**Tracked robot chassis for teaching**

**Who it is for**
- Schools and college labs that teach programming with small robots. Classes share them, drop them and drive them into walls.
- They want a bare tracked base, ready to drive, that takes their own electronics.

**What it must do**
- Carry 2 kg.
- With that load: 0.5 m/s on a level floor at 9 V, a steady climb of 10 degrees at 12 V, and a turn on the spot on carpet.
- Drive on when it lands on its back, with nothing fitted that stands above the tracks.
- Clear the floor by 5 mm, loaded, either way up.
- Take a full-speed run into a wall, loaded, without bent parts.

**Size and mass**
- Fits a storage tray 300 x 230 x 65 mm inside.
- Under 850 g bare.

**What it must fit**
- The user's two-channel motor driver: 9 to 12 V DC, 2 A a channel, screw terminals.
- A controller board on a 38 mm square of holes, screws up to M4.
- A standard hobby servo: body 40 x 20 mm, 28 mm deep below its ears, four holes at 50 x 10.5 mm.
- Sensors on M3 screws near all four edges.

**Use and care**
- Dry rooms, hard floors and carpet, some dust and grit.
- 100 hours of driving on the first tracks.
- A technician changes any damaged running part with hand tools.

**Volume and maker**
- 2,000 a year.
- The maker is a small educational-robot firm with an assembly bench and a light workshop. Its suppliers cover casting, printing, moulding, machining, extrusion, presswork, sheet and wire work, rubber goods, finishing and catalogue parts.

---

**What the floor asks of the drives**

I allow 0.7 kg for the chassis, so with its load it weighs 2.7 x 9.81 = 26.5 N. I take rolling resistance as a tenth of the weight, to be measured. On 10 degrees the two tracks must pull 26.5 x (0.174 + 0.098) = 7.2 N, or 3.6 N each.

Turning on carpet with a grip of 0.8, on 144 mm of track and 220 mm between track centres, adds 0.8 x 26.5 x 144 / 4 / 220 = 3.5 N a side to 1.3 N of rolling resistance.

A bought 33 mm gearmotor gives 0.1 N m rated, about 0.35 N m stalled, and 350 rpm unloaded at 12 V. It stalls at about 1.5 A, inside the driver's 2 A. One motor a side steers by difference in speed.

**Twenty teeth, between two limits**

With links of 8 mm pitch, a 20-tooth sprocket has a pitch radius of 25.6 mm. The climb then needs 3.6 N x 25.6 mm = 0.092 N m. With 22 teeth it needs 0.101 N m, over the rating.

With 18 teeth the axle drops to 26.5 mm. The deck must pass under a motor of 16.5 mm radius, and leads under the deck would clear the floor by about 4 mm unloaded and 3 mm loaded.

Twenty teeth put the axles 29.1 mm up and the tracks 58.1 mm high. A turn moves 160 mm of track, so the unloaded speed is 0.93 m/s.

**A low deck, and room above it**

A deck over the motors is easy to reach. At the 65 mm height limit, though, the motors' tops lie at 49 mm and the deck's at 51.5 mm. Only 13.5 mm is left for electronics before they stand above the tracks.

I put the deck under the motors instead, 0.5 mm below them. That leaves 46 mm from deck to track tops. Tracks, side plates and motors are even about the axle line, so the chassis also runs turned over, on 11.5 mm of clearance under the side plates.

The motors lie in line at the rear, one on each side plate, with 70 mm between their ends. The plates stand 155 mm apart and the deck is 140 x 150 mm.

**A track that runs slack**

A moulded rubber band is one piece, but it needs standing tension to keep its teeth engaged. That tension would sit on the motors' overhung shafts all day, and one cut scraps the band. Pinned links run slack and are replaced singly.

Each track has 56 acetal links on 1.2 mm steel pins. At stall a track pulls 0.35 / 0.0256 = 14 N. Over about 19 mm of hinge length that is 0.6 MPa on the pin.

The upper run is set to 5 mm of sag, and guide horns reach 7 mm between the wheel rims, so a sagging link stays guided. Two rows of teeth, 2 mm thick, enter 2.7 mm windows. They taper to 0.8 mm tips, so a tooth still enters with the link 0.95 mm aside.

**Reaching the sprocket from a short shaft**

The motor shaft ends 14 mm outside the side plate, while the tooth rows lie 20.5 and 40.5 mm out. An aluminium coupling bridges this, from 12 mm hexagon bar. Two set screws hold it to the shaft's flat, and the hexagon drives the sprocket. The shaft's end stops on the floor of the bore, which sets the teeth in line with the wheels.

The sprocket also carries weight, up to 13 N when it rides over a sill. Together with the 14 N pull that makes 19 N, 30.5 mm outside the motor's bush, so the 5 mm shaft sees 19 x 30.5 x 32 / (π x 5³) = 47 MPa. Plain steel stands about 100 MPa of reversed bending, so the shaft is safe in driving; how the bush wears under this overhang has to be tested.

**Wheels that hang on bolts**

A middle wheel and a front idler on each side each turn on two 684 ball bearings. A 30 mm spacer between the inner rings lets an M4 bolt clamp them without loading the balls.

Stalled in reverse, both runs pull on the idler: 2 x 13.7 = 27 N, or 30 N with 13 N of weight across it. At the plate the bolt sees 30 x 30.5 = 920 N mm, about 300 MPa at the thread root. Class 12.9 yields near 1,100 MPa. Preload and fatigue at the thread have still to be worked out.

The idler's bolt sits in a slot. It goes back 1 mm to close the track and out 3 mm for wear. Those 3 mm take up 6 mm of track, or 0.1 mm at each pin.

**A frame in flat pieces**

A folded tray would need fewer pieces, but one bent side would scrap the deck with it. I use a flat deck, two identical flat side plates and four angle brackets, joined by M3 screws. The bracket holes are 3.2 mm. Over their 75 mm spacing that play lets a side stand about 0.3 degrees askew.

Deck and plates are 2 mm 6061-T6. With 2 kg in the middle the deck carries 9.8 N x 110 mm = 1,080 N mm through about 104 mm of metal between its holes, which gives 16 MPa.

The wall is harder. At 0.93 m/s the loaded chassis brings 1.2 J, or 0.6 J to each idler. Ahead of its front bracket the plate yields at about 4,900 N mm and 0.09 rad, so it stores half their product, 0.2 J. A 3 mm plate stores only half as much again, so I keep 2 mm. A bent plate can be replaced, but its whole side has to be stripped first.

**Processes at 2,000 a year**

- Deck and side plates are laser cut, deburred and anodised. They have no bends, so they need no tooling.
- The 8,000 brackets are stamped from 1.5 mm stainless steel in a progressive die.
- The 224,000 links are moulded, parted in the plane of the pins, with slides for the pin holes. Walls carry draft both ways.
- Sprockets and wheels are moulded in ABS halves, since a twin rim cannot leave a simple two-part mould whole. The sprocket is screwed together. The wheel is solvent-cemented, which ABS allows. The deck's two edgings are plain ABS mouldings.
- Couplings and spacers are turned, and pins are headed from wire.

Gearmotors, bearings, screws, nuts and washers are bought.

**Leads without clips**

Each motor has a red and a black lead. They drop through the servo window, pass under the deck and rise through a 17.5 mm hole, so the deck holds them without clips. Their ends are stripped for the driver's terminals. The motors face opposite ways, so one is wired reversed.

On the deck's bare edges the leads could chafe, short through the deck and start a fire, so moulded edgings line the window and the hole. They are 1 mm thick and hold the leads that much lower. At 2 mm they would leave only 4.3 mm under the leads when loaded, short of the 5 mm needed. Both go into the deck from below, before the brackets, on dabs of silicone that a knife cuts where a servo goes in.

**Assembly and repair**

Each side is built on the bench. The motor goes on its plate, then the coupling, sprocket and wheels. The track, pinned flat beforehand, is closed round them with its last pin, the sag is set and the idler is locked. Both sides then bolt to the brackets on the deck.

The pins run 25.6 mm from the axle line and the plate ends at 17.5 mm. A punch passing over the plate can therefore drive a link's two pins outward, and a new link goes in. A wheel with worn bearings is changed whole.

**Check against the brief**

- Payload 2 kg: met for strength, with 16 MPa in the deck, which yields near 240, and 9.8 x 49.5 / 2 / 4.8 = 51 MPa in the brackets, which yield near 200. Sag of about 1 mm is an estimate to be tested.
- 0.5 m/s at 9 V: 0.61 m/s calculated, from 262 rpm unloaded less 34 rpm for 0.034 N m; to be tested with the real rolling resistance.
- 10 degrees: 0.092 of 0.1 N m; to be tested for the same reason. It also takes a grip of 0.18; if acetal slips on a smooth ramp, the cleats need rubber pads.
- Turn on carpet: about 0.12 N m, above the rating and below stall. How long the motors bear that heat must be worked out and tested.
- Either way up: missed with fittings as high as the tracks, 46 mm, which would drag once the deck sags. At 40 mm they hang 46 - 40 - 1 = 5 mm off the floor, with nothing to spare on the estimated sag. The buyer has still to be asked for such a limit.
- Clearance 5 mm: about 5.3 mm loaded, under the leads where they pass the edgings, and about 10.5 mm turned over. Both rest on the estimated sag; to be tested.
- Wall at full speed: missed. Expect a bent side plate or idler bolt. Before release the deck's front edge needs a springy bumper that stops the chassis before the tracks touch, within 12.5 mm, half of the 230 - 205 = 25 mm that the tray leaves. It must sit on top of the deck, 11 mm up when loaded, since a 10 degree ramp rises 0.176 x (12.5 + 29) = 7.3 mm under its tip; it will hinder climbing over sills. Its spring and mounts have still to be worked out: they must take the 1.2 J within those 12.5 mm, a mean force of 96 N, plus up to 0.8 x 26.5 = 21 N of push from the tracks. The rear, where the sprockets strike first, needs one too, in the other 12.5 mm. The model does not yet have these bumpers.
- Tray: met, at 263 x 205 x 58 mm with the idlers fully out.
- Mass: about 700 g, estimated; to be weighed.
- Driver: supply and terminals met; the 1.5 A stall current is to be tested. Reversing at full speed draws nearly twice that, so the user's program must slow the motors first.
- Board and sensor holes: met, at 4.2 mm on the 38 mm square and 3.2 mm along every edge.
- Servo: met only with the chassis turned over, where the body hangs inside the frame. With the deck low it would reach the floor; whether that suits the buyer is open. It also fills the window, so the edging comes out and the leads must then run over the deck.
- 100 hours, with grit: to be tested. The gearmotors are unsealed, and the leads can still rub on their plastic edgings.
- Repair with hand tools: met, with a punch, screwdriver, hexagon keys and spanners. Spare motors are supplied with their leads soldered on.
- Drops: not shown. The buyer must name a height, for which the axle bolts and motor shafts are then worked out.

design.py (build123d, millimetres) builds the pieces and their assembly, and ends with product, the parts list, where each made piece names the folder of its shop programs. Its other words: bodies: what moves as one, the first standing still; joins: how the copies of a body hold; joints: a tree, each at 0 in the pose drawn; loops: pins that close a linkage; couples: gears, screws, belts and cables; rolls: how it runs on the floor; cables: drawn only; order: each copy with the way it comes from, and how far; show: about six seconds of the product at work; along: threaded on before the wire is fixed; carries: the load of its use; yearly: how many are made in a year; spec: the ratings, loads, sizes and flows of such a product; drives: what moves each axis; tools: tool points with their payload; tolerances: datums, sizes and fits that matter, by piece. Part 1 of 2:

FILE: design.py
"""Tracked robot chassis: a flat aluminium deck between two side plates, two gearmotors and two link tracks.

It runs either way up. As drawn the deck lies low, 10 mm over the floor, with motors and brackets on top; turned over, the side plates clear it by 11.5 mm.
"""
from math import acos, atan2, cos, degrees, dist, pi, radians, sin, tan

from build123d import *


UP = (Align.CENTER, Align.CENTER, Align.MIN)
DOWN = (Align.CENTER, Align.CENTER, Align.MAX)
SIDES = {"left": -1, "right": 1}
M3_CLOSE, M3_CLEAR, M4_CLEAR = 3.2, 3.4, 4.5  # ISO 273; the close holes at the brackets set the frame square
SHEET = 2  # deck and side plates

# Track link: x runs across from the inner edge, y along the track, z outward from the plane of the pins
PITCH = 8
LINK_W = 45
KNUCKLE_EDGES = (0, 4.7, 10.3, 16.5, 21, 25.5, 31, 36, 41)  # plain knuckles (+y) and rimmed ones (-y) take turns
KNUCKLE_R, KNUCKLE_GAP, KNUCKLE_TAPER = 1.8, 0.3, 9
RIM_H, RIM_W, RIM_END = 0.6, 0.8, 1.2
EDGE_RIB_H, EDGE_RIB_WS = 0.4, (1.4, 2.4)  # on the innermost knuckle: its width at the cleat and over the pin
CLEAT_H, CLEAT_ROOT, CLEAT_TOP = 3.5, 2.8, 2.2
CLEAT_RAMP, CLEAT_END_H, FINGER_CORNER = 6, 1.8, 0.5
NICKS, NICK_DEPTH = (16.5, 25.5, 36), 0.3
TOOTH_ROWS, WINDOW_W = (13.5, 33.5), 2.7  # pockets for the sprocket's teeth
HORN_SPAN, HORN_W, HORN_L, HORN_H, HORN_DRAFT = 13, 2.6, 2.4, 8, 5  # they reach 7 mm between a wheel's rims, further than the track sags
DRAFT = 1
PIN_D, PIN_L, GRIP_HOLE, HINGE_HOLE = 1.2, 40, 1.3, 1.4  # the pin is fast in the rimmed knuckles and turns in the plain ones
PIN_HOLES = {-PITCH / 2: GRIP_HOLE, (PITCH - HINGE_HOLE + PIN_D) / 2: HINGE_HOLE}  # set in by its play, so that a taut track has the sprocket's pitch
KNURL_D, KNURL_L = GRIP_HOLE + 0.05, 3  # over the crests, which alone bite: at half their height the knurl is smaller than the hole
PIN_HEAD_D, PIN_HEAD_H, PIN_TIP_D, PIN_POINT_L = 2, 0.4, 0.6, 1.2  # the point finds each knuckle's hole, the head is the stop
HEAD_SEAT_X, HEAD_SEAT_D, PIN_MOUTH = 40.4, 2.2, 0.15

# Running gear
TEETH = 20
RUN_LINKS = 18  # links in each run
LINKS = 2 * RUN_LINKS + TEETH
PITCH_R = PITCH / 2 / sin(pi / TEETH)
AXLE_Z = PITCH_R + CLEAT_H
LINK_FOLD = (-25, 40)  # how far a free link folds: outward, and inward until the horns meet
DRIVE_Y, MIDDLE_Y = 79, 13
IDLER_Y = DRIVE_Y - RUN_LINKS * PITCH
IDLER_BACK, IDLER_OUT = 1, 3  # the idler's bolt shifts back to close the track, and out to take up wear; under the washer
TRACK_X = 86.5  # inner edge of a track
TRACK_MIDDLE = TRACK_X + sum(TOOTH_ROWS) / 2

# Deck
DECK_W, DECK_L = 140, 150
CORNER_R = 1
SERVO_Y, SERVO_WINDOW, SERVO_HOLES = 45.5, (42, 20.5), (50, 10.5)  # takes a standard 40 x 20 hobby servo
CABLE_Y, CABLE_HOLE = 6, 17.5
EDGING_T, EDGING_LAP, EDGING_PLAY, EDGING_RISE = 1, 1.5, 0.4, 0.5  # line the window and the cable hole, so that the leads don't chafe
LARGE_HOLES = {(-35.5, -35): 25, (35, -1): 20}
EDGE_INSET, EDGE_PITCH, SMALL_HOLE, MOUNT_HOLE = 4.7, 5, 3.2, 4.2
BOARD_AT, BOARD_HOLES = (33, -1), (38, 38)
SMALL_HOLES = ((-49, -1.5), (-20, -1.5), (-2.5, 20), (-2.5, -8))
MOUNT_HOLES = ((-55, 25), (16, -45), (16, -65))

# Angle brackets
BRACKET_LEG, BRACKET_W, BRACKET_T, BRACKET_BEND_R = 25, 16, 1.5, 1.5
BRACKET_EYE = BRACKET_LEG - BRACKET_W / 2  # from the outer corner to each hole
BRACKET_YS = (39.5, -35.5)
DECK_TOP = AXLE_Z - BRACKET_EYE  # the uprights' screws lie level with the axles
DECK_Z = DECK_TOP - SHEET

# Side plates
PLATE_X = 77.5  # inner face
PLATE_OUT = PLATE_X + SHEET
PLATE_L, PLATE_H, PLATE_Y = 170, 35, 8  # sizes and middle

# Gearmotor 33GB-520: z points out of the mounting face, the origin lies on the motor's axis
MOTOR_D, GEARBOX_L, CAN_D, CAN_L, CAP_L = 33, 17, 32.6, 19, 3
CAN_END = -GEARBOX_L - CAN_L
CAP_END = CAN_END - CAP_L
CAP_BOSS_D, CAP_BOSS_L = 8, 3.5
CAP_KEYS = {65: 3, 155: 1.5}  # angle and width of the keys that clock the cap in the can
TERMINAL_R, TERMINAL_ANGLE, TERMINAL_L = 11.5, 20, 3
VENT_R, VENT_ANGLE, VENT_SLOT = 11.5, 100, (4, 1.5)
LABEL_FROM, LABEL_ARC, LABEL_W, LABEL_INSET = 10, 100, 14.5, 2
CASE_SCREW_R, CASE_SCREW_SEAT, CASE_SCREW_ANGLES = 13.5, 2.5, (270, 45, 135)
SHAFT_OFFSET, SHAFT_D, SHAFT_FLAT, SHAFT_L, SHAFT_CHAMFER = 5, 5, 4.5, 16, 0.6
BOSS_D, BUSH_D = 9, 7
MOUNT_R, MOUNT_ANGLES = 12.5, (0, 180, 240, 300)  # M3 threads
CASE_BORE, FRONT_WALL, BASE_FLANGE, BASE_T, LUG_D = 31, 4.5, 1, 2.5, 4
BASE_TOP = BASE_T - GEARBOX_L
MODULE, SHIFT, BACKLASH = 0.4, 0.4, 0.04
PINION_TEETH, GEAR_TEETH, OUTPUT_TEETH = 10, 30, 34  # three spur stages, 30.6 to 1
GEAR_W, PINION_W, OUTPUT_W, GEAR_PIN_D, GEAR_SEAT_D, END_PLAY = 2, 3.2, 3, 1.5, 3, 0.1
FIRST_GEAR_Z, SECOND_GEAR_Z, OUTPUT_GEAR_Z, FIRST_GEAR_ANGLE = -13.8, -11.2, -8.6, 306
CAN_WALL, CAN_NOSE_D, CAN_SCREW_R, CAN_SCREW_ANGLE, ROTOR_SHAFT_D, ROTOR_BUSH_D = 0.8, 6.4, 8.5, 60, 2, 4.8
ROTOR_D, STACK_L, STACK_Z, AIR_GAP, MAGNET_L = 23, 8, -26, 0.4, 11
COMMUTATOR_D, COMMUTATOR_L, COMMUTATOR_Z, CAP_FLOOR = 5, 4, -37, 1.5
MOTOR_Y = DRIVE_Y - SHAFT_OFFSET  # each gearbox is turned so that its shaft lies behind the motor's axis

# Sprocket in two halves, each with one row of teeth
DISC_D, DISC_T, SEAT_R, FLANK_ANGLE = 53, 2, KNUCKLE_R + 0.2, 22
RELIEF_W, RELIEF_H = 0.6, 1.5  # each side of a tooth tapers to its tip, and draws a link that is pushed aside into line
DISC_XS = [TRACK_X + row - DISC_T / 2 for row in TOOTH_ROWS]  # inner faces of the two rows
DISC_GAP = DISC_XS[1] - DISC_XS[0] - DISC_T
DRUM_D, DRUM_H, LIGHTENING_R, LIGHTENING_D = 46, 2, 15, 10
POSTS, POST_R, POST_D, POST_PILOT, POST_PILOT_L, POST_CORE, COLLAR_H = 4, 13, 5, 1.8, 8.5, 2.8, 2
HEX_HUB_L, MOULD_PLAY, TAPPING_CLEAR = 8, 0.2, 2.6

# Coupling
COUPLING_D, COUPLING_AF, COUPLING_ROUND, COUPLING_GAP, EDGE_BREAK = 11.8, 12, 15, 1, 0.5
COUPLING_X = PLATE_OUT + COUPLING_GAP
SPIGOT_D, SHOULDER_Z = 8, DISC_XS[1] - COUPLING_X
COUPLING_L = SHOULDER_Z + DISC_T + 0.1  # the centre screw bears on the metal, not on the sprocket
BORE_L = PLATE_X + SHAFT_L - COUPLING_X  # the shaft's end stops on the flat floor, which puts the teeth in line with the wheels
REAMED_L, BORE_DRILL, CENTRE_THREAD_L, TAP_DRILL, TAP_DRILL_L = BORE_L - 0.5, 4.8, 10, 3.3, 13
SET_SCREW_ZS, SET_SCREW_L = (4, 10), 4
DRIVE_PHASE = {"left": 13.5 * 360 / TEETH, "right": 8.5 * 360 / TEETH}  # where each shaft's flat points

# Twin-rim wheels on two 684 ball bearings
WHEEL_D, WHEEL_GAP, INNER_RIM_W, OUTER_RIM_W = 47.2, 14, 8, 10
WALL, RIB_T, RIBS, ROOT_R, SOCKET_L, GLUE_GAP = 1.5, 1.1, 6, 0.4, 7, 0.05
BEARING_D, BEARING_BORE, BEARING_W, INNER_RING_D, SHOULDER_BORE = 9, 4, 4, 5.6, 7.6
SEAT_PLAY, CRUSH_RIBS, CRUSH_RIB_D, CRUSH = 0.1, 6, 1, 0.08  # on the diameter: a seat clears its ring, and only the crests of its ribs grip
BEARING_LEAD, HUB_D = 0.5, BEARING_D + 2 * WALL + 0.4
SPACER_D, SPACER_BORE, SPACER_L = 6, 4.2, 30
SHOULDER_GAP = 0.3  # the outboard bearing stops on its shoulder, the inboard one on the spacer, so far short of its own

# Fasteners. Nuts: thread, across flats, height, height over the collar. Washers: bore, outside, thickness
FLANGE_NUT_M4, FLANGE_D, FLANGE_T = (4, 7, 4.6), 10, 0.8  # the flange spans the idler's slot
LOCK_NUT_M3, LOCK_NUT_M4 = (3, 5.5, 2.4, 4), (4, 7, 3.2, 5)
WASHER_M3, WASHER_M4, SPRING_WASHER = (3.7, 11, 0.8), (4.3, 12, 1), (4.1, 7.6, 0.9)
AXLE_L, BRACKET_SCREW_L, MOTOR_SCREW_L, CENTRE_SCREW_L, TAPPING_L = 60, 16, 6, 10, 9.5
BEARING_XS = (PLATE_OUT + FLANGE_NUT_M4[2], PLATE_OUT + FLANGE_NUT_M4[2] + BEARING_W + SPACER_L)  # inner faces of a wheel's bearings
AXLE_HEAD_X = BEARING_XS[1] + BEARING_W

# Leads
LEAD_D, SLEEVE_D, CORE_D = 2.4, 3.2, 1.2
UNDER = -SHEET - EDGING_T - LEAD_D / 2 - 0.1  # from the deck's top: between window and cable hole they pass under both edgings


def polar(radius, angle):
    return radius * cos(radians(angle)), radius * sin(radians(angle))


# Axes of the gear train in the gearbox
STAGE = MODULE * (PINION_TEETH + GEAR_TEETH) / 2
LAST_STAGE = MODULE * (PINION_TEETH + OUTPUT_TEETH) / 2
OUTPUT_AT, FIRST_AT = (0, SHAFT_OFFSET), polar(STAGE, FIRST_GEAR_ANGLE)
SPAN, SPAN_ANGLE = dist(FIRST_AT, OUTPUT_AT), degrees(atan2(OUTPUT_AT[1] - FIRST_AT[1], OUTPUT_AT[0] - FIRST_AT[0]))
SECOND_STEP = polar(STAGE, SPAN_ANGLE - degrees(acos((STAGE**2 + SPAN**2 - LAST_STAGE**2) / (2 * STAGE * SPAN))))
SECOND_AT = (FIRST_AT[0] + SECOND_STEP[0], FIRST_AT[1] + SECOND_STEP[1])
GEAR_SEATS = {FIRST_AT: FIRST_GEAR_Z, SECOND_AT: SECOND_GEAR_Z}


# ---------------------------------------------------------------- frame


def make_deck():
    edge_x, edge_y = DECK_W / 2 - EDGE_INSET, DECK_L / 2 - EDGE_INSET
    with BuildPart() as deck:
        with BuildSketch():
            RectangleRounded(DECK_W, DECK_L, CORNER_R)
            with Locations((0, SERVO_Y)):
                RectangleRounded(*SERVO_WINDOW, CORNER_R, mode=Mode.SUBTRACT)
                with GridLocations(*SERVO_HOLES, 2, 2):
                    Circle(MOUNT_HOLE / 2, mode=Mode.SUBTRACT)
            for at, d in {(0, CABLE_Y): CABLE_HOLE, **LARGE_HOLES}.items():
                with Locations(at):
                    Circle(d / 2, mode=Mode.SUBTRACT)
            with GridLocations(EDGE_PITCH, 2 * edge_y, 3, 2):  # three holes at the middle of each edge
                Circle(SMALL_HOLE / 2, mode=Mode.SUBTRACT)
            with GridLocations(2 * edge_x, EDGE_PITCH, 2, 3):
                Circle(SMALL_HOLE / 2, mode=Mode.SUBTRACT)
            with GridLocations(2 * edge_x, 2 * edge_y, 2, 2):  # corner holes
                Circle(SMALL_HOLE / 2, mode=Mode.SUBTRACT)
            with Locations(BOARD_AT), GridLocations(*BOARD_HOLES, 2, 2):  # a square of holes for the user's board
                Circle(MOUNT_HOLE / 2, mode=Mode.SUBTRACT)
            with Locations(*SMALL_HOLES):
                Circle(SMALL_HOLE / 2, mode=Mode.SUBTRACT)
            with Locations(*MOUNT_HOLES):
                Circle(MOUNT_HOLE / 2, mode=Mode.SUBTRACT)
            with Locations(*[(side * (PLATE_X - BRACKET_EYE), y) for side in SIDES.values() for y in BRACKET_YS]):
                Circle(M3_CLOSE / 2, mode=Mode.SUBTRACT)
        extrude(amount=SHEET)
    return deck.part


def make_side_plate():
    """Flat, and the same on both sides and either way up: its x is the vehicle's y, its y the height over the axles."""
    with BuildPart() as plate:
        with BuildSketch():
            with Locations((PLATE_Y, 0)):
                RectangleRounded(PLATE_L, PLATE_H, CORNER_R)
            with Locations((IDLER_Y + (IDLER_BACK - IDLER_OUT) / 2, 0)):  # sets the upper run's sag to 5 mm
                SlotCenterToCenter(IDLER_BACK + IDLER_OUT, M4_CLEAR, mode=Mode.SUBTRACT)
            with Locations((MIDDLE_Y, 0)):
                Circle(M4_CLEAR / 2, mode=Mode.SUBTRACT)
            with Locations(*[(y, 0) for y in BRACKET_YS]):
                Circle(M3_CLOSE / 2, mode=Mode.SUBTRACT)
            with Locations((DRIVE_Y, 0)):  # locates the gearbox by its boss
                Circle(BOSS_D / 2 + 0.15, mode=Mode.SUBTRACT)
            with Locations((MOTOR_Y, 0)), Locations(*[polar(MOUNT_R, angle - 90) for angle in MOUNT_ANGLES]):
                Circle(M3_CLEAR / 2, mode=Mode.SUBTRACT)
        extrude(amount=SHEET)
    return plate.part


def make_bracket():
    """The outer corner lies along x; the foot runs along -y, the upright along z."""
    with BuildPart() as bracket:
        with BuildSketch(Plane.YZ) as section:
            Polygon((0, 0), (0, BRACKET_EYE), (-BRACKET_T, BRACKET_EYE), (-BRACKET_T, BRACKET_T), (-BRACKET_EYE, BRACKET_T), (-BRACKET_EYE, 0), align=None)
            fillet(section.vertices().sort_by_distance((-BRACKET_T, BRACKET_T, 0))[0], BRACKET_BEND_R)
            fillet(section.vertices().sort_by_distance((0, 0, 0))[0], BRACKET_BEND_R + BRACKET_T)
        extrude(amount=BRACKET_W / 2, both=True)
        with Locations(Location((0, -BRACKET_EYE, 0)), Location((0, 0, BRACKET_EYE), (90, 0, 0))):
            Cylinder(BRACKET_W / 2, BRACKET_T, align=UP)
            Cylinder(M3_CLOSE / 2, BRACKET_T, align=UP, mode=Mode.SUBTRACT)
    return bracket.part


def make_window_edging():
    """Lines the servo window from below, with a bevelled mouth for the leads; z = 0 is the deck's underside."""
    x, y = [(size - EDGING_PLAY) / 2 for size in SERVO_WINDOW]
    cut, bore = CORNER_R / 2, (2 * (x - EDGING_T), 2 * (y - EDGING_T))
    with BuildPart() as edging:
        with BuildSketch():
            RectangleRounded(*[size + 2 * EDGING_LAP for size in SERVO_WINDOW], CORNER_R)
        extrude(amount=-EDGING_T)
        with BuildSketch():  # clears the window's round corners
            Polygon((x, cut - y), (x, y - cut), (x - cut, y), (cut - x, y), (-x, y - cut), (-x, cut - y), (cut - x, -y), (x - cut, -y), align=None)
        extrude(amount=SHEET + EDGING_RISE, taper=DRAFT)
        with BuildSketch(Plane.XY.offset(-EDGING_T)):
            Rectangle(*bore)
        extrude(amount=2 * SHEET, taper=DRAFT, mode=Mode.SUBTRACT)
        with BuildSketch(Plane.XY.offset(-EDGING_T)):
            Rectangle(*[size + 2 * EDGE_BREAK for size in bore])
        extrude(amount=2 * EDGE_BREAK, taper=45, mode=Mode.SUBTRACT)
    return edging.part


def make_cable_edging():
    """The same for the cable hole."""
    wall, height = (CABLE_HOLE - EDGING_PLAY) / 2, SHEET + EDGING_RISE
    bore = wall - EDGING_T
    with BuildPart() as edging:
        Cylinder(CABLE_HOLE / 2 + EDGING_LAP, EDGING_T, align=DOWN)
        Cone(wall, wall - lean(height), height, align=UP)
        with Locations((0, 0, -EDGING_T)):
            Cone(bore, bore - lean(2 * SHEET), 2 * SHEET, align=UP, mode=Mode.SUBTRACT)
            Cone(bore + EDGE_BREAK, bore - EDGE_BREAK, 2 * EDGE_BREAK, align=UP, mode=Mode.SUBTRACT)
    return edging.part


# ---------------------------------------------------------------- track


def knuckle_plan(column, inset=0, end=0):
    """One knuckle seen from outside; it narrows from the cleat to its tip, and its neighbours fill the gaps."""
    way = -1 if column % 2 else 1
    points = []
    for edge, inward in ((column, 1), (column + 1, -1)):
        shared = 0 < edge < len(KNUCKLE_EDGES) - 1
        lean = tan(radians(KNUCKLE_TAPER)) * (shared or way < 0)
        room = (KNUCKLE_GAP / 2 if shared or way < 0 else 0) + inset
        points += [(KNUCKLE_EDGES[edge] + inward * (room + lean * (y - PITCH / 2)), way * y) for y in (0, PITCH / 2 + KNUCKLE_R - end)[::inward]]
    return points[::-way]


def tooth_window():
    """Section of the pocket that a sprocket tooth enters, between the neighbour's barrel and this link's."""
    with BuildSketch() as window:
        Polygon((-CLEAT_ROOT, -KNUCKLE_R), (PITCH / 2, -KNUCKLE_R), (PITCH / 2, 0), (PITCH / 2 - KNUCKLE_R, 0), (PITCH / 2 - KNUCKLE_R, KNUCKLE_R), (-CLEAT_ROOT / 2, KNUCKLE_R), (-CLEAT_ROOT / 2 - 0.2, 0), align=None)
        with Locations((PITCH / 2, 0)):
            Circle(KNUCKLE_R, mode=Mode.SUBTRACT)
    return window.sketch


def head_seat(length):
    """Half section, along x, of the recess for a pin's head and the lead-in behind it."""
    with BuildSketch(Plane.XY) as seat:
        with Locations((HEAD_SEAT_X, -PITCH / 2)):
            Polygon((-2 * PIN_MOUTH, 0), (length, 0), (length, HEAD_SEAT_D / 2), (0, HEAD_SEAT_D / 2), (0, GRIP_HOLE / 2 + PIN_MOUTH), (-2 * PIN_MOUTH, GRIP_HOLE / 2 - PIN_MOUTH), align=None)
    return seat.sketch


PIN_AXIS = Axis((0, -PITCH / 2, 0), (1, 0, 0))


def make_track_link():
    half, columns = PITCH / 2, range(len(KNUCKLE_EDGES) - 1)
    touch = polar(KNUCKLE_R, -90 - 180 / TEETH)  # where a wheel touches a knuckle
    hollow = PITCH_R - KNUCKLE_R - PITCH_R * cos(pi / TEETH)  # the inner face follows the wheel
    with BuildPart() as link:
        for group, top in ((columns[::2], KNUCKLE_R), (columns[1::2], KNUCKLE_R + RIM_H)):  # knuckles, drafted both ways from the parting
            for height in (top, -KNUCKLE_R):
                with BuildSketch():
                    for column in group:
                        Polygon(*knuckle_plan(column), align=None)
                extrude(amount=height, taper=DRAFT)
        with BuildSketch(Plane.XY.offset(KNUCKLE_R)):  # every other knuckle keeps a raised rim
            for column in columns[1::2]:
                Polygon(*knuckle_plan(column, RIM_W, RIM_END), align=None)
        extrude(amount=RIM_H, mode=Mode.SUBTRACT)
        with BuildSketch(Plane.YZ):  # cleat, running out into a finger at the outer edge
            with BuildLine():
                Polyline((0, -KNUCKLE_R), (CLEAT_ROOT / 2 - 0.1, -KNUCKLE_R), (CLEAT_ROOT / 2, 0), (CLEAT_TOP / 2, CLEAT_H), (0, CLEAT_H))
                mirror(about=Plane.YZ)
            make_face()
        extrude(amount=LINK_W)
        with BuildSketch(Plane.YZ):  # side outline: round knuckles and the hollow inner face
            with BuildLine():
                RadiusArc((-half - KNUCKLE_R, 0), (-half - touch[0], touch[1]), -KNUCKLE_R)
                ThreePointArc((-half - touch[0], touch[1]), (0, hollow), (half + touch[0], touch[1]))
                ThreePointArc((half + touch[0], touch[1]), (half + KNUCKLE_R, 0), (half, KNUCKLE_R))
                Polyline((half, KNUCKLE_R), (half, CLEAT_H), (-half - KNUCKLE_R, CLEAT_H), (-half - KNUCKLE_R, 0))
            make_face()
        extrude(amount=LINK_W, mode=Mode.INTERSECT)
        with BuildSketch(Plane.XZ):  # ramps at the cleat's ends, and three nicks
            Polygon((0, CLEAT_END_H), (KNUCKLE_EDGES[1] / 2, CLEAT_END_H), (KNUCKLE_EDGES[1] / 2 + CLEAT_RAMP, CLEAT_H), (0, CLEAT_H), align=None)
            Polygon((LINK_W - CLEAT_RAMP, CLEAT_H), (LINK_W, CLEAT_END_H), (LINK_W, CLEAT_H), align=None)
            with Locations(*[(x, CLEAT_H) for x in NICKS]):
                RegularPolygon(NICK_DEPTH, 4)
        extrude(amount=CLEAT_ROOT / 2, both=True, mode=Mode.SUBTRACT)
        with BuildSketch():  # the finger's tip has its corners off
            with Locations((LINK_W, 0)), GridLocations(0, CLEAT_ROOT, 1, 2):
                RegularPolygon(FINGER_CORNER, 4)
        extrude(amount=CLEAT_H, both=True, mode=Mode.SUBTRACT)
        with BuildSketch(Plane.XY.offset(KNUCKLE_R)):  # slanted rib on the innermost knuckle
            Polygon((0.2, CLEAT_ROOT / 2), (EDGE_RIB_WS[0], CLEAT_ROOT / 2), (EDGE_RIB_WS[1], half), (0.2, half), align=None)
        extrude(amount=EDGE_RIB_H, taper=HORN_DRAFT)
        for row in TOOTH_ROWS:
            extrude(Plane.YZ.offset(row) * tooth_window(), WINDOW_W / 2, both=True, mode=Mode.SUBTRACT)
        with BuildSketch(Plane.XY.offset(-1)):  # guide horns, which run between a wheel's rims
            with Locations((sum(TOOTH_ROWS) / 2, 0)), GridLocations(HORN_SPAN - HORN_W, 0, 2, 1):
                Rectangle(HORN_W, HORN_L)
        extrude(amount=-HORN_H, taper=HORN_DRAFT)
        with BuildSketch(Plane.YZ):
            for y, d in PIN_HOLES.items():
                with Locations((y, 0)):
                    Circle(d / 2)
        extrude(amount=LINK_W, mode=Mode.SUBTRACT)
        revolve(head_seat(LINK_W - HEAD_SEAT_X), PIN_AXIS, mode=Mode.SUBTRACT)
    return link.part


def pin_outline():
    """Half section of a hinge pin from its point up to its head. The knurl under the head grips the outermost knuckle."""
    shank = [(0, 0), (PIN_TIP_D / 2, 0), (PIN_D / 2, PIN_POINT_L), (PIN_D / 2, PIN_L - KNURL_L - 0.3)]
    return [*shank, (KNURL_D / 2, PIN_L - KNURL_L), (KNURL_D / 2, PIN_L), (PIN_HEAD_D / 2, PIN_L), (PIN_HEAD_D / 2, PIN_L + PIN_HEAD_H), (0, PIN_L + PIN_HEAD_H)]


def make_track_pin():
    with BuildPart() as pin:
        with BuildSketch(Plane.XZ):
            Polygon(*pin_outline(), align=None)
        revolve(axis=Axis.Z)
    return pin.part


# ---------------------------------------------------------------- sprocket


def lean(height):
    """What a moulded wall of that height moves by its draft."""
    return height * tan(radians(0.8 * DRAFT))


def roots(moulding, z):
    """The sharp edges at which walls, ribs and posts rise from the web whose face lies at z."""
    rising = [face for face in moulding.faces() if abs(face.bounding_box().min.Z - z) < 0.01 and face.center().Z > z + ROOT_R]
    return [edge for face in rising for edge in face.edges().filter_by_position(Axis.Z, z - 0.01, z + 0.01)]


def toothed_disc():
    """One row of teeth with its stiffening drum on +z: a round seat for each barrel, straight flanks up to the tip circle, and tips relieved on both sides."""
    tip, full = DISC_D / 2, DISC_D / 2 - RELIEF_H
    lip = Vector(*polar(SEAT_R, 90 + FLANK_ANGLE))
    flank = Vector(*polar(3 * SEAT_R, FLANK_ANGLE))
    with BuildSketch() as gap:
        Circle(SEAT_R)
        Polygon((lip.X, -lip.Y), (lip.X + flank.X, -lip.Y - flank.Y), (lip.X + flank.X, lip.Y + flank.Y), (lip.X, lip.Y), align=None)
    with BuildPart() as disc:
        with BuildSketch(Plane.XZ):
            Polygon((0, 0), (0, -DISC_T), (full, -DISC_T), (tip, RELIEF_W - DISC_T), (tip, -RELIEF_W), (full, 0), align=None)
        revolve(axis=Axis.Z)
        with BuildSketch():
            with PolarLocations(PITCH_R, TEETH, 180 / TEETH):
                add(gap.sketch)
            with PolarLocations(LIGHTENING_R, POSTS, 180 / POSTS):
                Circle(LIGHTENING_D / 2)
        extrude(amount=-DISC_T, mode=Mode.SUBTRACT)
        with BuildSketch(Plane.XZ):
            with Locations(((DRUM_D - WALL) / 2, DRUM_H / 2)):
                Trapezoid(WALL, DRUM_H, 85)
        revolve(axis=Axis.Z)
        fillet(roots(disc, 0), ROOT_R)
    return disc.part


def make_inner_sprocket():
    """Its hexagon takes the torque from the coupling; four posts carry the outer half."""
    core_l = DISC_T + DISC_GAP - POST_PILOT_L
    with BuildPart() as half:
        add(toothed_disc())
        with BuildSketch():
            RegularPolygon(COUPLING_AF / 2 + WALL + 0.3, 6, major_radius=False)
        extrude(amount=HEX_HUB_L - DISC_T, taper=DRAFT)
        with BuildSketch():
            with PolarLocations((POST_R + COUPLING_AF / 2) / 2, POSTS):
                Rectangle(POST_R - COUPLING_AF / 2, 0.6 * DISC_T)
        extrude(amount=HEX_HUB_L - DISC_T - 1, taper=DRAFT)
        with PolarLocations(POST_R, POSTS):
            Cone(POST_D / 2 + lean(DISC_GAP), POST_D / 2, DISC_GAP, align=UP)
        fillet(roots(half, 0), ROOT_R)
        with PolarLocations(POST_R, POSTS):
            with Locations((0, 0, -DISC_T)):
                Cone(POST_CORE / 2 + lean(core_l), POST_CORE / 2, core_l, align=UP, mode=Mode.SUBTRACT)
            with Locations((0, 0, DISC_GAP)):
                Cone(POST_PILOT / 2 - lean(POST_PILOT_L) / 2, POST_PILOT / 2 + lean(POST_PILOT_L) / 2, POST_PILOT_L, align=DOWN, mode=Mode.SUBTRACT)
        with BuildSketch(Plane.XY.offset(-DISC_T)):
            RegularPolygon((COUPLING_AF + MOULD_PLAY) / 2 + lean(HEX_HUB_L), 6, major_radius=False)
        extrude(amount=HEX_HUB_L, taper=0.8 * DRAFT, mode=Mode.SUBTRACT)
    return half.part


def make_outer_sprocket():
    """A collar takes each post, so that the two rows of teeth lie in line whichever way it is put on."""
    with BuildPart() as half:
        add(toothed_disc())
        with PolarLocations(POST_R, POSTS):
            Cone(POST_D / 2 + WALL, POST_D / 2 + WALL - 0.1, COLLAR_H, align=UP)
            fillet(roots(half, 0), ROOT_R)
            Cone((POST_D + MOULD_PLAY) / 2, POST_D / 2 + MOULD_PLAY, COLLAR_H, align=UP, mode=Mode.SUBTRACT)
            Hole(TAPPING_CLEAR / 2)
        Hole((SPIGOT_D + MOULD_PLAY) / 2)
    return half.part


def make_coupling():
    """Hexagon bar, turned round at both ends; the set screws come in along -x."""
    corner = COUPLING_AF / 2 / cos(pi / 6) + 0.1
    slope = corner - COUPLING_D / 2
    point = tan(radians(31))  # of a 118 degree drill
    with BuildPart() as coupling:
        with BuildSketch():
            RegularPolygon(COUPLING_AF / 2, 6, major_radius=False)
        extrude(amount=COUPLING_L)
        with BuildSketch(Plane.XZ):
            bore = [(0, BORE_L), (BORE_DRILL / 2, BORE_L), (BORE_DRILL / 2, REAMED_L), (SHAFT_D / 2, REAMED_L), (SHAFT_D / 2, EDGE_BREAK), (SHAFT_D / 2 + EDGE_BREAK, 0)]
            neck = [(COUPLING_D / 2 - EDGE_BREAK, 0), (COUPLING_D / 2, EDGE_BREAK), (COUPLING_D / 2, COUPLING_ROUND), (corner, COUPLING_ROUND + slope)]
            spigot = [(corner, SHOULDER_Z - slope), (COUPLING_D / 2, SHOULDER_Z), (SPIGOT_D / 2, SHOULDER_Z), (SPIGOT_D / 2, COUPLING_L - EDGE_BREAK), (SPIGOT_D / 2 - EDGE_BREAK, COUPLING_L)]
            tapped = [(2.2, 0), (2, 0.2), (2, CENTRE_THREAD_L), (TAP_DRILL / 2, CENTRE_THREAD_L), (TAP_DRILL / 2, TAP_DRILL_L), (0, TAP_DRILL_L + point * TAP_DRILL / 2)]
            Polygon(*bore, *neck, *spigot, *[(r, COUPLING_L - depth) for r, depth in tapped], align=None)
        revolve(axis=Axis.Z, mode=Mode.INTERSECT)
        with BuildSketch(Plane.YZ):  # two M3 threads
            with Locations(*[(0, z) for z in SET_SCREW_ZS]):
                Circle(1.5)
        extrude(amount=COUPLING_D, mode=Mode.SUBTRACT)
    return coupling.part


# ---------------------------------------------------------------- wheels: z = 0 is the rim's face toward the horns, +z the dished side


def wheel_half(rim_w, seat_z, hub):
    """Rim, pierced web and ribs round a hub, whose half section runs from the top of the web round to its underside. seat_z: the floor of its bearing's seat."""
    rim, inside = WHEEL_D / 2, WHEEL_D / 2 - WALL
    rib_h = min(rim_w - 1, max(z for _, z in hub) - 1) - WALL
    with BuildPart() as half:
        with BuildSketch(Plane.XZ) as section:
            Polygon(*hub, (rim, 0), (rim - lean(rim_w), rim_w), (inside + lean(rim_w), rim_w), (inside, WALL), align=None)
            fillet([section.vertices().sort_by_distance((*at, 0))[0] for at in ((rim, rim_w), (inside, WALL), hub[0])], WALL / 3)
        revolve(axis=Axis.Z)
        with BuildSketch(Plane.XY.offset(WALL - 0.5)):
            with PolarLocations((HUB_D / 2 + inside) / 2, RIBS):
                Rectangle(inside - HUB_D / 2 + WALL, RIB_T)
        extrude(amount=rib_h + 0.5, taper=DRAFT)
        with PolarLocations(LIGHTENING_R, RIBS, 180 / RIBS):
            Cone(LIGHTENING_D / 2, LIGHTENING_D / 2 + lean(WALL), WALL, align=UP, mode=Mode.SUBTRACT)
        with BuildSketch(Plane.XY.offset(seat_z)):  # the seat is relieved between its crush ribs, so that the hub isn't stretched
            Circle((BEARING_D + SEAT_PLAY) / 2)
            with PolarLocations((BEARING_D - CRUSH + CRUSH_RIB_D) / 2, CRUSH_RIBS, 180 / CRUSH_RIBS):
                Circle(CRUSH_RIB_D / 2, mode=Mode.SUBTRACT)
        extrude(amount=2 * BEARING_W, mode=Mode.SUBTRACT)
    return half.part


def bearing_seat(floor, mouth):
    """Half section from the hub's end down the lead-in, past the seat's crush ribs and through its shoulder."""
    seat = BEARING_D / 2 - CRUSH
    return [(HUB_D / 2, mouth), (seat + 0.4, mouth), (seat, mouth - BEARING_LEAD), (seat, floor), (SHOULDER_BORE / 2, floor), (SHOULDER_BORE / 2, floor - WALL)]


INNER_WHEEL_X, OUTER_WHEEL_X = TRACK_MIDDLE - WHEEL_GAP / 2, TRACK_MIDDLE + WHEEL_GAP / 2
INNER_SEAT_Z = INNER_WHEEL_X - BEARING_XS[0] - BEARING_W - SHOULDER_GAP
OUTER_SEAT_Z = BEARING_XS[1] - OUTER_WHEEL_X
SOCKET_FLOOR = OUTER_SEAT_Z - WALL
SPIGOT_L = WHEEL_GAP + SOCKET_FLOOR


def make_inner_wheel():
    """The narrow rim, on a long hub whose spigot goes into the outer half."""
    mouth, hub = INNER_SEAT_Z + SHOULDER_GAP + BEARING_W, HUB_D / 2
    bore = hub - WALL
    return wheel_half(INNER_RIM_W, INNER_SEAT_Z, [
        (hub + lean(mouth), WALL), *bearing_seat(INNER_SEAT_Z, mouth), (bore - lean(INNER_SEAT_Z + SPIGOT_L), INNER_SEAT_Z - WALL), (bore, -SPIGOT_L),
        (hub - 0.4, -SPIGOT_L), (hub, 0.4 - SPIGOT_L), (hub + lean(SPIGOT_L), 0)])


def make_outer_wheel():
    """The wide rim, with a socket for the inner half."""
    mouth, socket, end = OUTER_SEAT_Z + BEARING_W, HUB_D / 2 + GLUE_GAP, SOCKET_FLOOR - SOCKET_L
    return wheel_half(OUTER_RIM_W, OUTER_SEAT_Z, [
        (HUB_D / 2 + lean(mouth), WALL), *bearing_seat(OUTER_SEAT_Z, mouth), (socket, SOCKET_FLOOR), (socket + lean(SOCKET_L), end + 0.4),
        (socket + 0.4, end), (socket + WALL - lean(SOCKET_L), end), (socket + WALL, 0)])


def make_spacer():
    """Stands between a wheel's inner rings, so that the axle bolt clamps them without loading the balls."""
    with BuildPart() as spacer:
        Cylinder(SPACER_D / 2, SPACER_L, align=UP)
        Hole(SPACER_BORE / 2)
    return spacer.part


# ---------------------------------------------------------------- the bought gearmotor, part by part


def spur(teeth, shift):
    """Involute gear, 20 degrees, with a tooth on +x."""
    pitch = MODULE * teeth / 2
    base, root, tip = pitch * cos(radians(20)), pitch - MODULE * (1.25 - shift), pitch + MODULE * (1 + shift)
    involute = lambda r: degrees(tan(acos(base / r)) - acos(base / r))
    thick = MODULE * (pi / 2 + 2 * shift * tan(radians(20))) - BACKLASH
    half = lambda r: degrees(thick / 2 / pitch) + involute(pitch) - involute(max(r, base))
    low = max(base, root + 0.1)
    flank = [root, low, low + (tip - low) / 4, low + (tip - low) / 2, low + 3 * (tip - low) / 4, tip]
    with BuildSketch() as gear:
        Polygon(*[polar(r, 360 * k / teeth + way * half(max(r, low))) for k in range(teeth) for way in (-1, 1) for r in flank[::-way]], align=None)
    return gear.sketch


def round_the_case(radius, angles):
    return Locations(*[Location(polar(radius, angle), angle) for angle in angles])


def make_gearbox_housing():
    with BuildPart() as housing:
        Cylinder(MOTOR_D / 2, GEARBOX_L - BASE_FLANGE, align=DOWN)
        chamfer(housing.edges().group_by(Axis.Z)[-1], 0.5)
        with BuildSketch(Plane.XY.offset(-FRONT_WALL)):
            Circle(CASE_BORE / 2)
        extrude(amount=-GEARBOX_L, mode=Mode.SUBTRACT)
        with BuildSketch(Plane.XY.offset(-FRONT_WALL)):  # lugs for the case screws
            with round_the_case(CASE_SCREW_R + 0.2, CASE_SCREW_ANGLES):
                Circle(LUG_D / 2 + 0.1)
        extrude(amount=BASE_TOP + FRONT_WALL)
        with BuildSketch():  # the seats of their heads are open to the rim
            with round_the_case(CASE_SCREW_R + LUG_D / 2, CASE_SCREW_ANGLES):
                SlotCenterToCenter(LUG_D, LUG_D + 0.4)
        extrude(amount=-CASE_SCREW_SEAT, mode=Mode.SUBTRACT)
        with round_the_case(CASE_SCREW_R, CASE_SCREW_ANGLES):
            Hole(1.1)
        with round_the_case(MOUNT_R, MOUNT_ANGLES):
            Cylinder(1.5, FRONT_WALL, align=DOWN, mode=Mode.SUBTRACT)
        for at, z in GEAR_SEATS.items():
            with Locations((*at, z + GEAR_W + PINION_W + END_PLAY)):
                Cylinder(GEAR_SEAT_D / 2, -z - GEAR_W - PINION_W - END_PLAY - FRONT_WALL, align=UP)
                Cylinder(GEAR_PIN_D / 2, -z - GEAR_W - PINION_W - END_PLAY - FRONT_WALL / 2, align=UP, mode=Mode.SUBTRACT)
        with Locations(OUTPUT_AT):
            Cylinder(BOSS_D / 2, SHEET, align=UP)
            Cylinder(BUSH_D / 2, 2 * FRONT_WALL, mode=Mode.SUBTRACT)
    return housing.part


def make_gearbox_base():
    with BuildPart() as base:
        with Locations((0, 0, -GEARBOX_L)):
            Cylinder(MOTOR_D / 2, BASE_FLANGE, align=UP)
            chamfer(base.edges().filter_by(GeomType.CIRCLE), 0.2)
            Cylinder(CASE_BORE / 2, BASE_T, align=UP)
            Cylinder(CAN_NOSE_D / 2, BASE_T, align=UP, mode=Mode.SUBTRACT)
            with round_the_case(CASE_SCREW_R, CASE_SCREW_ANGLES):
                Hole(1)
        with Locations((0, 0, BASE_TOP)), PolarLocations(CAN_SCREW_R, 2, CAN_SCREW_ANGLE):
            CounterSinkHole(1, 2, counter_sink_angle=90)
        for at, z in GEAR_SEATS.items():
            with Locations((*at, BASE_TOP)):
                Cylinder(GEAR_SEAT_D / 2, z - BASE_TOP, align=UP)
            with Locations((*at, -GEARBOX_L)):
                Cylinder(GEAR_PIN_D / 2, GEARBOX_L, align=UP, mode=Mode.SUBTRACT)
        with Locations((*OUTPUT_AT, BASE_TOP)):  # tail bearing of the output shaft
            Cylinder(1.03, BASE_T, align=DOWN, mode=Mode.SUBTRACT)
    return base.part


def make_output_bush():
    return sleeve(SHAFT_D + 0.04, BUSH_D, SHEET - OUTPUT_GEAR_Z - OUTPUT_W - END_PLAY)


def make_output_shaft():
    """The flat faces +x."""
    with BuildPart() as shaft:
        with Locations((0, 0, OUTPUT_GEAR_Z)):
            Cylinder(SHAFT_D / 2 - 0.01, SHAFT_L - OUTPUT_GEAR_Z, align=UP)
            chamfer(shaft.edges().group_by(Axis.Z)[-1], SHAFT_CHAMFER)
            Cylinder(2, OUTPUT_GEAR_Z - BASE_TOP, align=DOWN)
            Cylinder(1, OUTPUT_GEAR_Z - BASE_TOP + 2, align=DOWN)
        with Locations((SHAFT_FLAT - SHAFT_D / 2, 0, SHEET + 1)):
            Box(SHAFT_D, SHAFT_D, SHAFT_L, align=(Align.MIN, Align.CENTER, Align.MIN), mode=Mode.SUBTRACT)
    return shaft.part


def make_output_gear():
    with BuildPart() as gear:
        extrude(spur(OUTPUT_TEETH, -SHIFT), OUTPUT_W)
        Hole(SHAFT_D / 2 - 0.01)
    return gear.part


def make_cluster_gear():
    with BuildPart() as gear:
        extrude(spur(GEAR_TEETH, -SHIFT), GEAR_W)
        extrude(spur(PINION_TEETH, SHIFT), GEAR_W + PINION_W)
        Hole(GEAR_PIN_D / 2 + 0.02)
    return gear.part


def make_gear_pin():
    with BuildPart() as pin:
        Cylinder(GEAR_PIN_D / 2, GEARBOX_L - 3, align=UP)
        chamfer(pin.edges().filter_by(GeomType.CIRCLE), 0.2)
    return pin.part


def make_motor_pinion():
    with BuildPart() as pinion:
        extrude(spur(PINION_TEETH, SHIFT), GEAR_W + 0.2)
        Hole(ROTOR_SHAFT_D / 2)
    return pinion.part


def cap_keys(inner):
    with BuildSketch(Plane.XY.offset(CAN_END)) as keys:
        for angle, width in CAP_KEYS.items():
            with PolarLocations(CAN_D / 2, 1, angle):
                Rectangle(4 * CAN_WALL, width)
        Circle(inner, mode=Mode.INTERSECT)
    return keys.sketch


def make_motor_can():
    with BuildPart() as can:
        with Locations((0, 0, -GEARBOX_L)):
            Cylinder(CAN_D / 2, CAN_L, align=DOWN)
            fillet(can.edges().group_by(Axis.Z)[-1], CAN_WALL)
            Cylinder(CAN_NOSE_D / 2, BASE_T, align=UP)
            Hole(ROTOR_BUSH_D / 2)
            with PolarLocations(CAN_SCREW_R, 2, CAN_SCREW_ANGLE + 90):
                Hole(1)
        with Locations((0, 0, CAN_END)):
            Cylinder(CAN_D / 2 - CAN_WALL, CAN_L - CAN_WALL, align=UP, mode=Mode.SUBTRACT)
        extrude(cap_keys(CAN_D), 1, mode=Mode.SUBTRACT)
    return can.part


def make_end_cap():
    with BuildPart() as cap:
        with Locations((0, 0, CAP_END)):
            Cylinder(CAN_D / 2, CAP_L, align=UP)
            chamfer(cap.edges().group_by(Axis.Z)[0], 0.3)
            Cylinder(CAP_BOSS_D / 2, CAP_BOSS_L, align=DOWN)
            chamfer(cap.edges().group_by(Axis.Z)[0], 0.3)
            Cylinder(CAN_D / 2 - CAN_WALL, CAP_L + 1.5, align=UP)
        extrude(cap_keys(CAN_D / 2), 1)
        with Locations((0, 0, CAP_END + CAP_FLOOR)):
            Cylinder(CAN_D / 2 - CAN_WALL - 1.2, CAN_L, align=UP, mode=Mode.SUBTRACT)
            Cylinder(ROTOR_BUSH_D / 2, BASE_T + CAN_WALL + 0.5, align=DOWN, mode=Mode.SUBTRACT)
            with PolarLocations(TERMINAL_R, 2, TERMINAL_ANGLE):
                Box(0.4, 2, CAP_FLOOR, align=DOWN, mode=Mode.SUBTRACT)
        with BuildSketch(Plane.XY.offset(CAP_END)):  # two vents
            with PolarLocations(VENT_R, 2, VENT_ANGLE):
                SlotOverall(*VENT_SLOT, rotation=90)
        extrude(amount=CAP_FLOOR, mode=Mode.SUBTRACT)
    return cap.part


def make_brush():
    """Solder tag, leaf and carbon in one; z = 0 is the floor of the end cap."""
    with BuildPart() as brush:
        with Locations((TERMINAL_R, 0, 3)):
            Box(0.4, 2, 3 + CAP_FLOOR + TERMINAL_L, align=DOWN)
        with BuildSketch(Plane.XY.offset(1)):
            Polygon((TERMINAL_R + 0.2, 1), (TERMINAL_R + 0.2, 5), (-1, 5), (-1, COMMUTATOR_D / 2), (1, COMMUTATOR_D / 2), (1, 4.7), (TERMINAL_R - 0.2, 4.7), (TERMINAL_R - 0.2, 1), align=None)
        extrude(amount=2)
    return brush.part


def make_rotor_bush():
    return sleeve(ROTOR_SHAFT_D + 0.03, ROTOR_BUSH_D, BASE_T + CAN_WALL)


def make_magnet():
    return sleeve(ROTOR_D + 2 * AIR_GAP, CAN_D - 2 * CAN_WALL, MAGNET_L)


def make_rotor():
    """Three-pole stack on its shaft, with a thrust collar behind the front bush."""
    with BuildPart() as rotor:
        with BuildSketch(Plane.XY.offset(STACK_Z)):
            Circle(ROTOR_D / 2)
            Circle(ROTOR_D / 2 - 1.6, mode=Mode.SUBTRACT)
            with PolarLocations(ROTOR_D / 2, 3, 60):
                Rectangle(5, 2.5, mode=Mode.SUBTRACT)
            with PolarLocations(ROTOR_D / 4, 3):
                Rectangle(ROTOR_D / 2 - 1, 3)
            Circle(3)
        extrude(amount=STACK_L / 2, both=True)
        with Locations((0, 0, FIRST_GEAR_Z + GEAR_W)):
            Cylinder(ROTOR_SHAFT_D / 2, FIRST_GEAR_Z + GEAR_W - CAP_END + CAP_FLOOR, align=DOWN)
        with Locations((0, 0, STACK_Z)):
            Cylinder(2, -GEARBOX_L - CAN_WALL - END_PLAY - STACK_Z, align=UP)
    return rotor.part


def make_winding():
    """The coil on the pole that points along +x."""
    with BuildPart() as coil:
        with BuildSketch(Plane.YZ.offset(3.5)):
            RectangleRounded(9, STACK_L + 5, 2.5)
            Rectangle(3, STACK_L, mode=Mode.SUBTRACT)
        extrude(amount=5)
    return coil.part


def make_commutator():
    with BuildPart() as commutator:
        Cylinder(COMMUTATOR_D / 2, COMMUTATOR_L, align=UP)
        Hole(ROTOR_SHAFT_D / 2)
        with PolarLocations(COMMUTATOR_D / 2, 3):
            Box(1, 0.3, COMMUTATOR_L, align=UP, mode=Mode.SUBTRACT)
    return commutator.part


def make_label():
    with BuildPart() as label:
        with BuildSketch(Plane.XZ):
            with Locations((CAN_D / 2, -GEARBOX_L - LABEL_INSET)):
                Rectangle(0.15, LABEL_W, align=(Align.MIN, Align.MAX))
        revolve(axis=Axis.Z, revolution_arc=LABEL_ARC)
    return label.part


def make_can_screw():
    with BuildPart() as part:
        Cone(1, 2, 1, align=DOWN)
        Cylinder(1, BASE_T + CAN_WALL + 0.5, align=DOWN)
        with BuildSketch():
            Rectangle(2.2, 0.5)
            Rectangle(0.5, 2.2)
        extrude(amount=-0.8, mode=Mode.SUBTRACT)
    return part.part


# ---------------------------------------------------------------- standard parts


def sleeve(bore, outside, length):
    with BuildPart() as part:
        Cylinder(outside / 2, length, align=UP)
        Hole(bore / 2)
    return part.part


def screw(d, length, head_d, head_h, crown, key=0, pointed=False):
    """A screw with its bearing face on z = 0. crown: height of the head's rounding; key: hexagon socket, or else a cross recess."""
    with BuildPart() as part:
        with BuildSketch(Plane.XZ):
            with BuildLine():
                edge = head_d / 2 - min(1.1 * crown, 0.25 * head_d)
                tip_r, tip_l = (0.1 * d, 0.8 * d) if pointed else (0.38 * d, 0.12 * d)
                Polyline((edge, head_h), (0, head_h), (0, -length), (tip_r, -length), (d / 2, tip_l - length), (d / 2, 0), (head_d / 2, 0), (head_d / 2, head_h - crown))
                RadiusArc((head_d / 2, head_h - crown), (edge, head_h), -1.8 * crown)
            make_face()
        revolve(axis=Axis.Z)
        with BuildSketch(Plane.XY.offset(head_h)):
            if key:
                RegularPolygon(key / 2, 6, major_radius=False)
            else:
                Rectangle(0.5 * head_d, 0.13 * head_d)
                Rectangle(0.13 * head_d, 0.5 * head_d)
        extrude(amount=-0.55 * head_h, mode=Mode.SUBTRACT)
    return part.part


def nut(d, flats, height, over_collar=0):
    """A hexagon with turned corners; over_collar: the height of a lock nut with its nylon insert."""
    with BuildPart() as part:
        Cylinder(0.6 * flats, height, align=UP)
        chamfer(part.edges().filter_by(GeomType.CIRCLE), 0.105 * flats)
        with BuildSketch():
            RegularPolygon(flats / 2, 6, major_radius=False)
        extrude(amount=height, mode=Mode.INTERSECT)
        if over_collar:
            Cylinder(0.47 * flats, over_collar, align=UP)
            fillet(part.edges().group_by(Axis.Z)[-1], 0.1 * flats)
        Hole(d / 2)
    return part.part


def make_flange_nut():
    d, flats, height = FLANGE_NUT_M4
    with BuildPart() as part:
        add(nut(d, flats, height))
        Cylinder(FLANGE_D / 2, FLANGE_T, align=UP)
        with Locations((0, 0, FLANGE_T)):
            Cone(FLANGE_D / 2, flats / 2 - 0.1, FLANGE_T, align=UP)
        Hole(d / 2)
    return part.part


def make_set_screw():
    with BuildPart() as part:
        Cylinder(1.5, SET_SCREW_L, align=DOWN)
        chamfer(part.edges().group_by(Axis.Z)[0], 0.35)
        with BuildSketch():
            RegularPolygon(0.75, 6, major_radius=False)
        extrude(amount=-0.4 * SET_SCREW_L, mode=Mode.SUBTRACT)
    return part.part


def make_outer_ring():
    """With its balls and shields."""
    with BuildPart() as ring:
        Cylinder(BEARING_D / 2, BEARING_W, align=UP)
        Hole(INNER_RING_D / 2 + 0.03)
        with Locations((0, 0, 0), (0, 0, BEARING_W)):
            Cylinder(SHOULDER_BORE / 2 + 0.1, 0.6, mode=Mode.SUBTRACT)
    return ring.part


# ---------------------------------------------------------------- places


def outward(side, x, y, z):
    """A place on one side of the vehicle whose z points outward and whose y points up."""
    return Plane((side * x, y, z), x_dir=(0, side, 0), z_dir=(side, 0, 0)).location


def inward(side, x, y, z):
    return outward(side, x, y, z) * Rot(0, 180, 0)


def in_motor(side, at=(0, 0), z=0, turn=0):
    return outward(side, PLATE_X, MOTOR_Y, AXLE_Z) * Pos(*at, z) * Rot(0, 0, turn)


def in_gearbox(side, at=(0, 0), z=0, turn=0):
    """A place in the gearbox, whose y points to the output shaft and so to the rear."""
    return in_motor(side, turn=-90 * side) * Pos(*at, z) * Rot(0, 0, turn)


def on_drive(name, x):
    return outward(SIDES[name], x, DRIVE_Y, AXLE_Z) * Rot(0, 0, DRIVE_PHASE[name])


def meshed(gear_at, gear_turn, gear_teeth, pinion_at):
    """The turn at which a pinion's teeth lie in the gaps of a gear."""
    line = degrees(atan2(pinion_at[1] - gear_at[1], pinion_at[0] - gear_at[0]))
    return line + 180 + 180 / PINION_TEETH + (line - gear_turn) * gear_teeth / PINION_TEETH


SECOND_TURN = {name: meshed(OUTPUT_AT, DRIVE_PHASE[name] + 90 * side, OUTPUT_TEETH, SECOND_AT) for name, side in SIDES.items()}
FIRST_TURN = {name: meshed(SECOND_AT, SECOND_TURN[name], GEAR_TEETH, FIRST_AT) for name in SIDES}
ROTOR_TURN = {name: meshed(FIRST_AT, FIRST_TURN[name], GEAR_TEETH, (0, 0)) for name in SIDES}


def track_places(side):
    """The links of one track, from the rear of the upper run forward. The left track is the right one turned round."""
    half, middle = RUN_LINKS * PITCH / 2, (DRIVE_Y + IDLER_Y) / 2
    run = [Pos(0, half - (k + 0.5) * PITCH, PITCH_R) for k in range(RUN_LINKS)]
    wrap = [Pos(0, -half, 0) * Rot((k + 0.5) * 360 / TEETH, 0, 0) * Pos(0, 0, PITCH_R * cos(pi / TEETH)) for k in range(TEETH // 2)]
    loop = Pos(side * TRACK_X, middle, AXLE_Z) * Rot(0, 0, 90 - 90 * side)
    return [loop * Rot(turn, 0, 0) * place for turn in (0, 180) for place in run + wrap]


def pin_spot(count):
    """Where the pin lies that is count pitches along a track, as y + z i about the track's middle."""
    turns, count = divmod(count, LINKS / 2)
    on_wheel = max(count - RUN_LINKS, 0)
    return (-1) ** turns * (PITCH * (RUN_LINKS / 2 - count + on_wheel) + complex(*polar(PITCH_R, 90 + on_wheel * 360 / TEETH)))


def fold(count):
    """The angle by which the track folds inward at that pin."""
    turn = (pin_spot(count + 1) - pin_spot(count)) / (pin_spot(count) - pin_spot(count - 1))
    return degrees(atan2(turn.imag, turn.real))

LINK_PLACES = [place for side in SIDES.values() for place in track_places(side)]
PIN_PLACES = [place * Pos(HEAD_SEAT_X - PIN_L, -PITCH / 2, 0) * Rot(0, 90, 0) for place in LINK_PLACES]
AXLES = [(side, y) for side in SIDES.values() for y in (MIDDLE_Y, IDLER_Y)]
BRACKETS = [(side, y) for side in SIDES.values() for y in BRACKET_YS]
# Each bracket's foot, then each upright: z = 0 on the bracket's inner face, pointing away from it
EYES = [Pos(side * (PLATE_X - BRACKET_EYE), y, DECK_TOP + BRACKET_T) for side, y in BRACKETS] + [inward(side, PLATE_X - BRACKET_T, y, AXLE_Z) for side, y in BRACKETS]

if __name__ == "__main__":
    sides = SIDES.values()
    plate, bracket, link, pin = make_side_plate(), make_bracket(), make_track_link(), make_track_pin()
    coupling, inner_sprocket, outer_sprocket, inner_wheel, outer_wheel = make_coupling(), make_inner_sprocket(), make_outer_sprocket(), make_inner_wheel(), make_outer_wheel()
    housing, base, output_bush, output_shaft, output_gear = make_gearbox_housing(), make_gearbox_base(), make_output_bush(), make_output_shaft(), make_output_gear()
    cluster, gear_pin, pinion, can, cap, label = make_cluster_gear(), make_gear_pin(), make_motor_pinion(), make_motor_can(), make_end_cap(), make_label()
    brush, rotor_bush, magnet, rotor, winding, commutator = make_brush(), make_rotor_bush(), make_magnet(), make_rotor(), make_winding(), make_commutator()
    case_screw, can_screw = screw(2, 14, 4, 1.6, 0.9), make_can_screw()
    bracket_screw, motor_screw, tapping_screw = screw(3, BRACKET_SCREW_L, 5.7, 1.65, 1.4, key=2), screw(3, MOTOR_SCREW_L, 5.6, 2.4, 1.3), screw(2.2, TAPPING_L, 4.2, 1.8, 0.9, pointed=True)
    axle_bolt, centre_screw, set_screw = screw(4, AXLE_L, 7, 4, 0.4, key=3), screw(4, CENTRE_SCREW_L, 8, 3.1, 1.7), make_set_screw()
    bracket_nut, axle_nut, axle_lock_nut = nut(*LOCK_NUT_M3), make_flange_nut(), nut(*LOCK_NUT_M4)
    washer_m3, washer_m4, spring_washer = sleeve(*WASHER_M3), sleeve(*WASHER_M4), sleeve(*SPRING_WASHER)
    outer_ring, inner_ring, spacer = make_outer_ring(), sleeve(BEARING_BORE, INNER_RING_D, BEARING_W), make_spacer()

    assembly = Compound(children=[
        Pos(0, 0, DECK_Z) * make_deck(),  # Deck-1
        Pos(0, SERVO_Y, DECK_Z) * make_window_edging(),  # Window edging-1
        Pos(0, CABLE_Y, DECK_Z) * make_cable_edging(),  # Cable edging-1
        *[outward(1, x, 0, AXLE_Z) * plate for x in (-PLATE_OUT, PLATE_X)],  # Side plate
        *[Pos(side * PLATE_X, y, DECK_TOP) * Rot(0, 0, -90 * side) * bracket for side, y in BRACKETS],  # Angle bracket
        *[eye * Pos(0, 0, -BRACKET_T - SHEET) * Rot(180, 0, 0) * bracket_screw for eye in EYES],  # Bracket screw
        *[eye * washer_m3 for eye in EYES],  # Bracket washer
        *[eye * Pos(0, 0, WASHER_M3[2]) * bracket_nut for eye in EYES],  # Bracket lock nut
        *[in_gearbox(side) * housing for side in sides],  # Gearbox housing
        *[in_gearbox(side) * base for side in sides],  # Gearbox base
        *[in_gearbox(side, polar(CASE_SCREW_R, angle), -CASE_SCREW_SEAT) * case_screw for side in sides for angle in CASE_SCREW_ANGLES],  # Gearbox screw
        *[in_gearbox(side, OUTPUT_AT, OUTPUT_GEAR_Z + OUTPUT_W + END_PLAY) * output_bush for side in sides],  # Output bush
        *[on_drive(name, PLATE_X) * output_shaft for name in SIDES],  # Output shaft
        *[on_drive(name, PLATE_X + OUTPUT_GEAR_Z) * output_gear for name in SIDES],  # Output gear
        *[in_gearbox(side, at, 0.5 - GEARBOX_L) * gear_pin for side in sides for at in GEAR_SEATS],  # Gear pin
        *[in_gearbox(side, FIRST_AT, FIRST_GEAR_Z, FIRST_TURN[name]) * cluster for name, side in SIDES.items()],  # First cluster gear
        *[in_gearbox(side, SECOND_AT, SECOND_GEAR_Z, SECOND_TURN[name]) * cluster for name, side in SIDES.items()],  # Second cluster gear
        *[in_gearbox(side, z=FIRST_GEAR_Z - 0.2, turn=ROTOR_TURN[name]) * pinion for name, side in SIDES.items()],  # Motor pinion
        *[in_motor(side) * can for side in sides],  # Motor can
        *[in_gearbox(side, polar(CAN_SCREW_R, CAN_SCREW_ANGLE + turn), BASE_TOP) * can_screw for side in sides for turn in (0, 180)],  # Can screw
        *[in_motor(side, z=STACK_Z - MAGNET_L / 2) * magnet for side in sides],  # Motor magnet
        *[in_motor(side, z=z - BASE_T - CAN_WALL) * rotor_bush for side in sides for z in (BASE_TOP, CAP_END + CAP_FLOOR)],  # Rotor bush
        *[in_motor(side) * rotor for side in sides],  # Motor rotor
        *[in_motor(side, z=STACK_Z, turn=turn) * winding for side in sides for turn in (0, 120, 240)],  # Rotor winding
        *[in_motor(side, z=COMMUTATOR_Z) * commutator for side in sides],  # Commutator
        *[in_motor(side) * cap for side in sides],  # Motor end cap
        *[in_motor(side, z=CAP_END + CAP_FLOOR, turn=TERMINAL_ANGLE + turn) * brush for side in sides for turn in (0, 180)],  # Brush terminal
        *[in_motor(side, turn=LABEL_FROM) * label for side in sides],  # Motor label
        *[in_gearbox(side, polar(MOUNT_R, angle), SHEET) * motor_screw for side in sides for angle in MOUNT_ANGLES],  # Motor screw with thread lock
        *[on_drive(name, COUPLING_X) * coupling for name in SIDES],  # Coupling
        *[on_drive(name, COUPLING_X + z) * Pos(SHAFT_FLAT - SHAFT_D / 2 + SET_SCREW_L, 0, 0) * Rot(0, 90, 0) * set_screw for name in SIDES for z in SET_SCREW_ZS],  # Set screw with thread lock
        *[on_drive(name, DISC_XS[0] + DISC_T) * inner_sprocket for name in SIDES],  # Inner sprocket half
        *[on_drive(name, DISC_XS[1]) * Rot(180, 0, 0) * outer_sprocket for name in SIDES],  # Outer sprocket half
        *[on_drive(name, DISC_XS[1] + DISC_T) * spot * tapping_screw for name in SIDES for spot in PolarLocations(POST_R, POSTS)],  # Sprocket screw
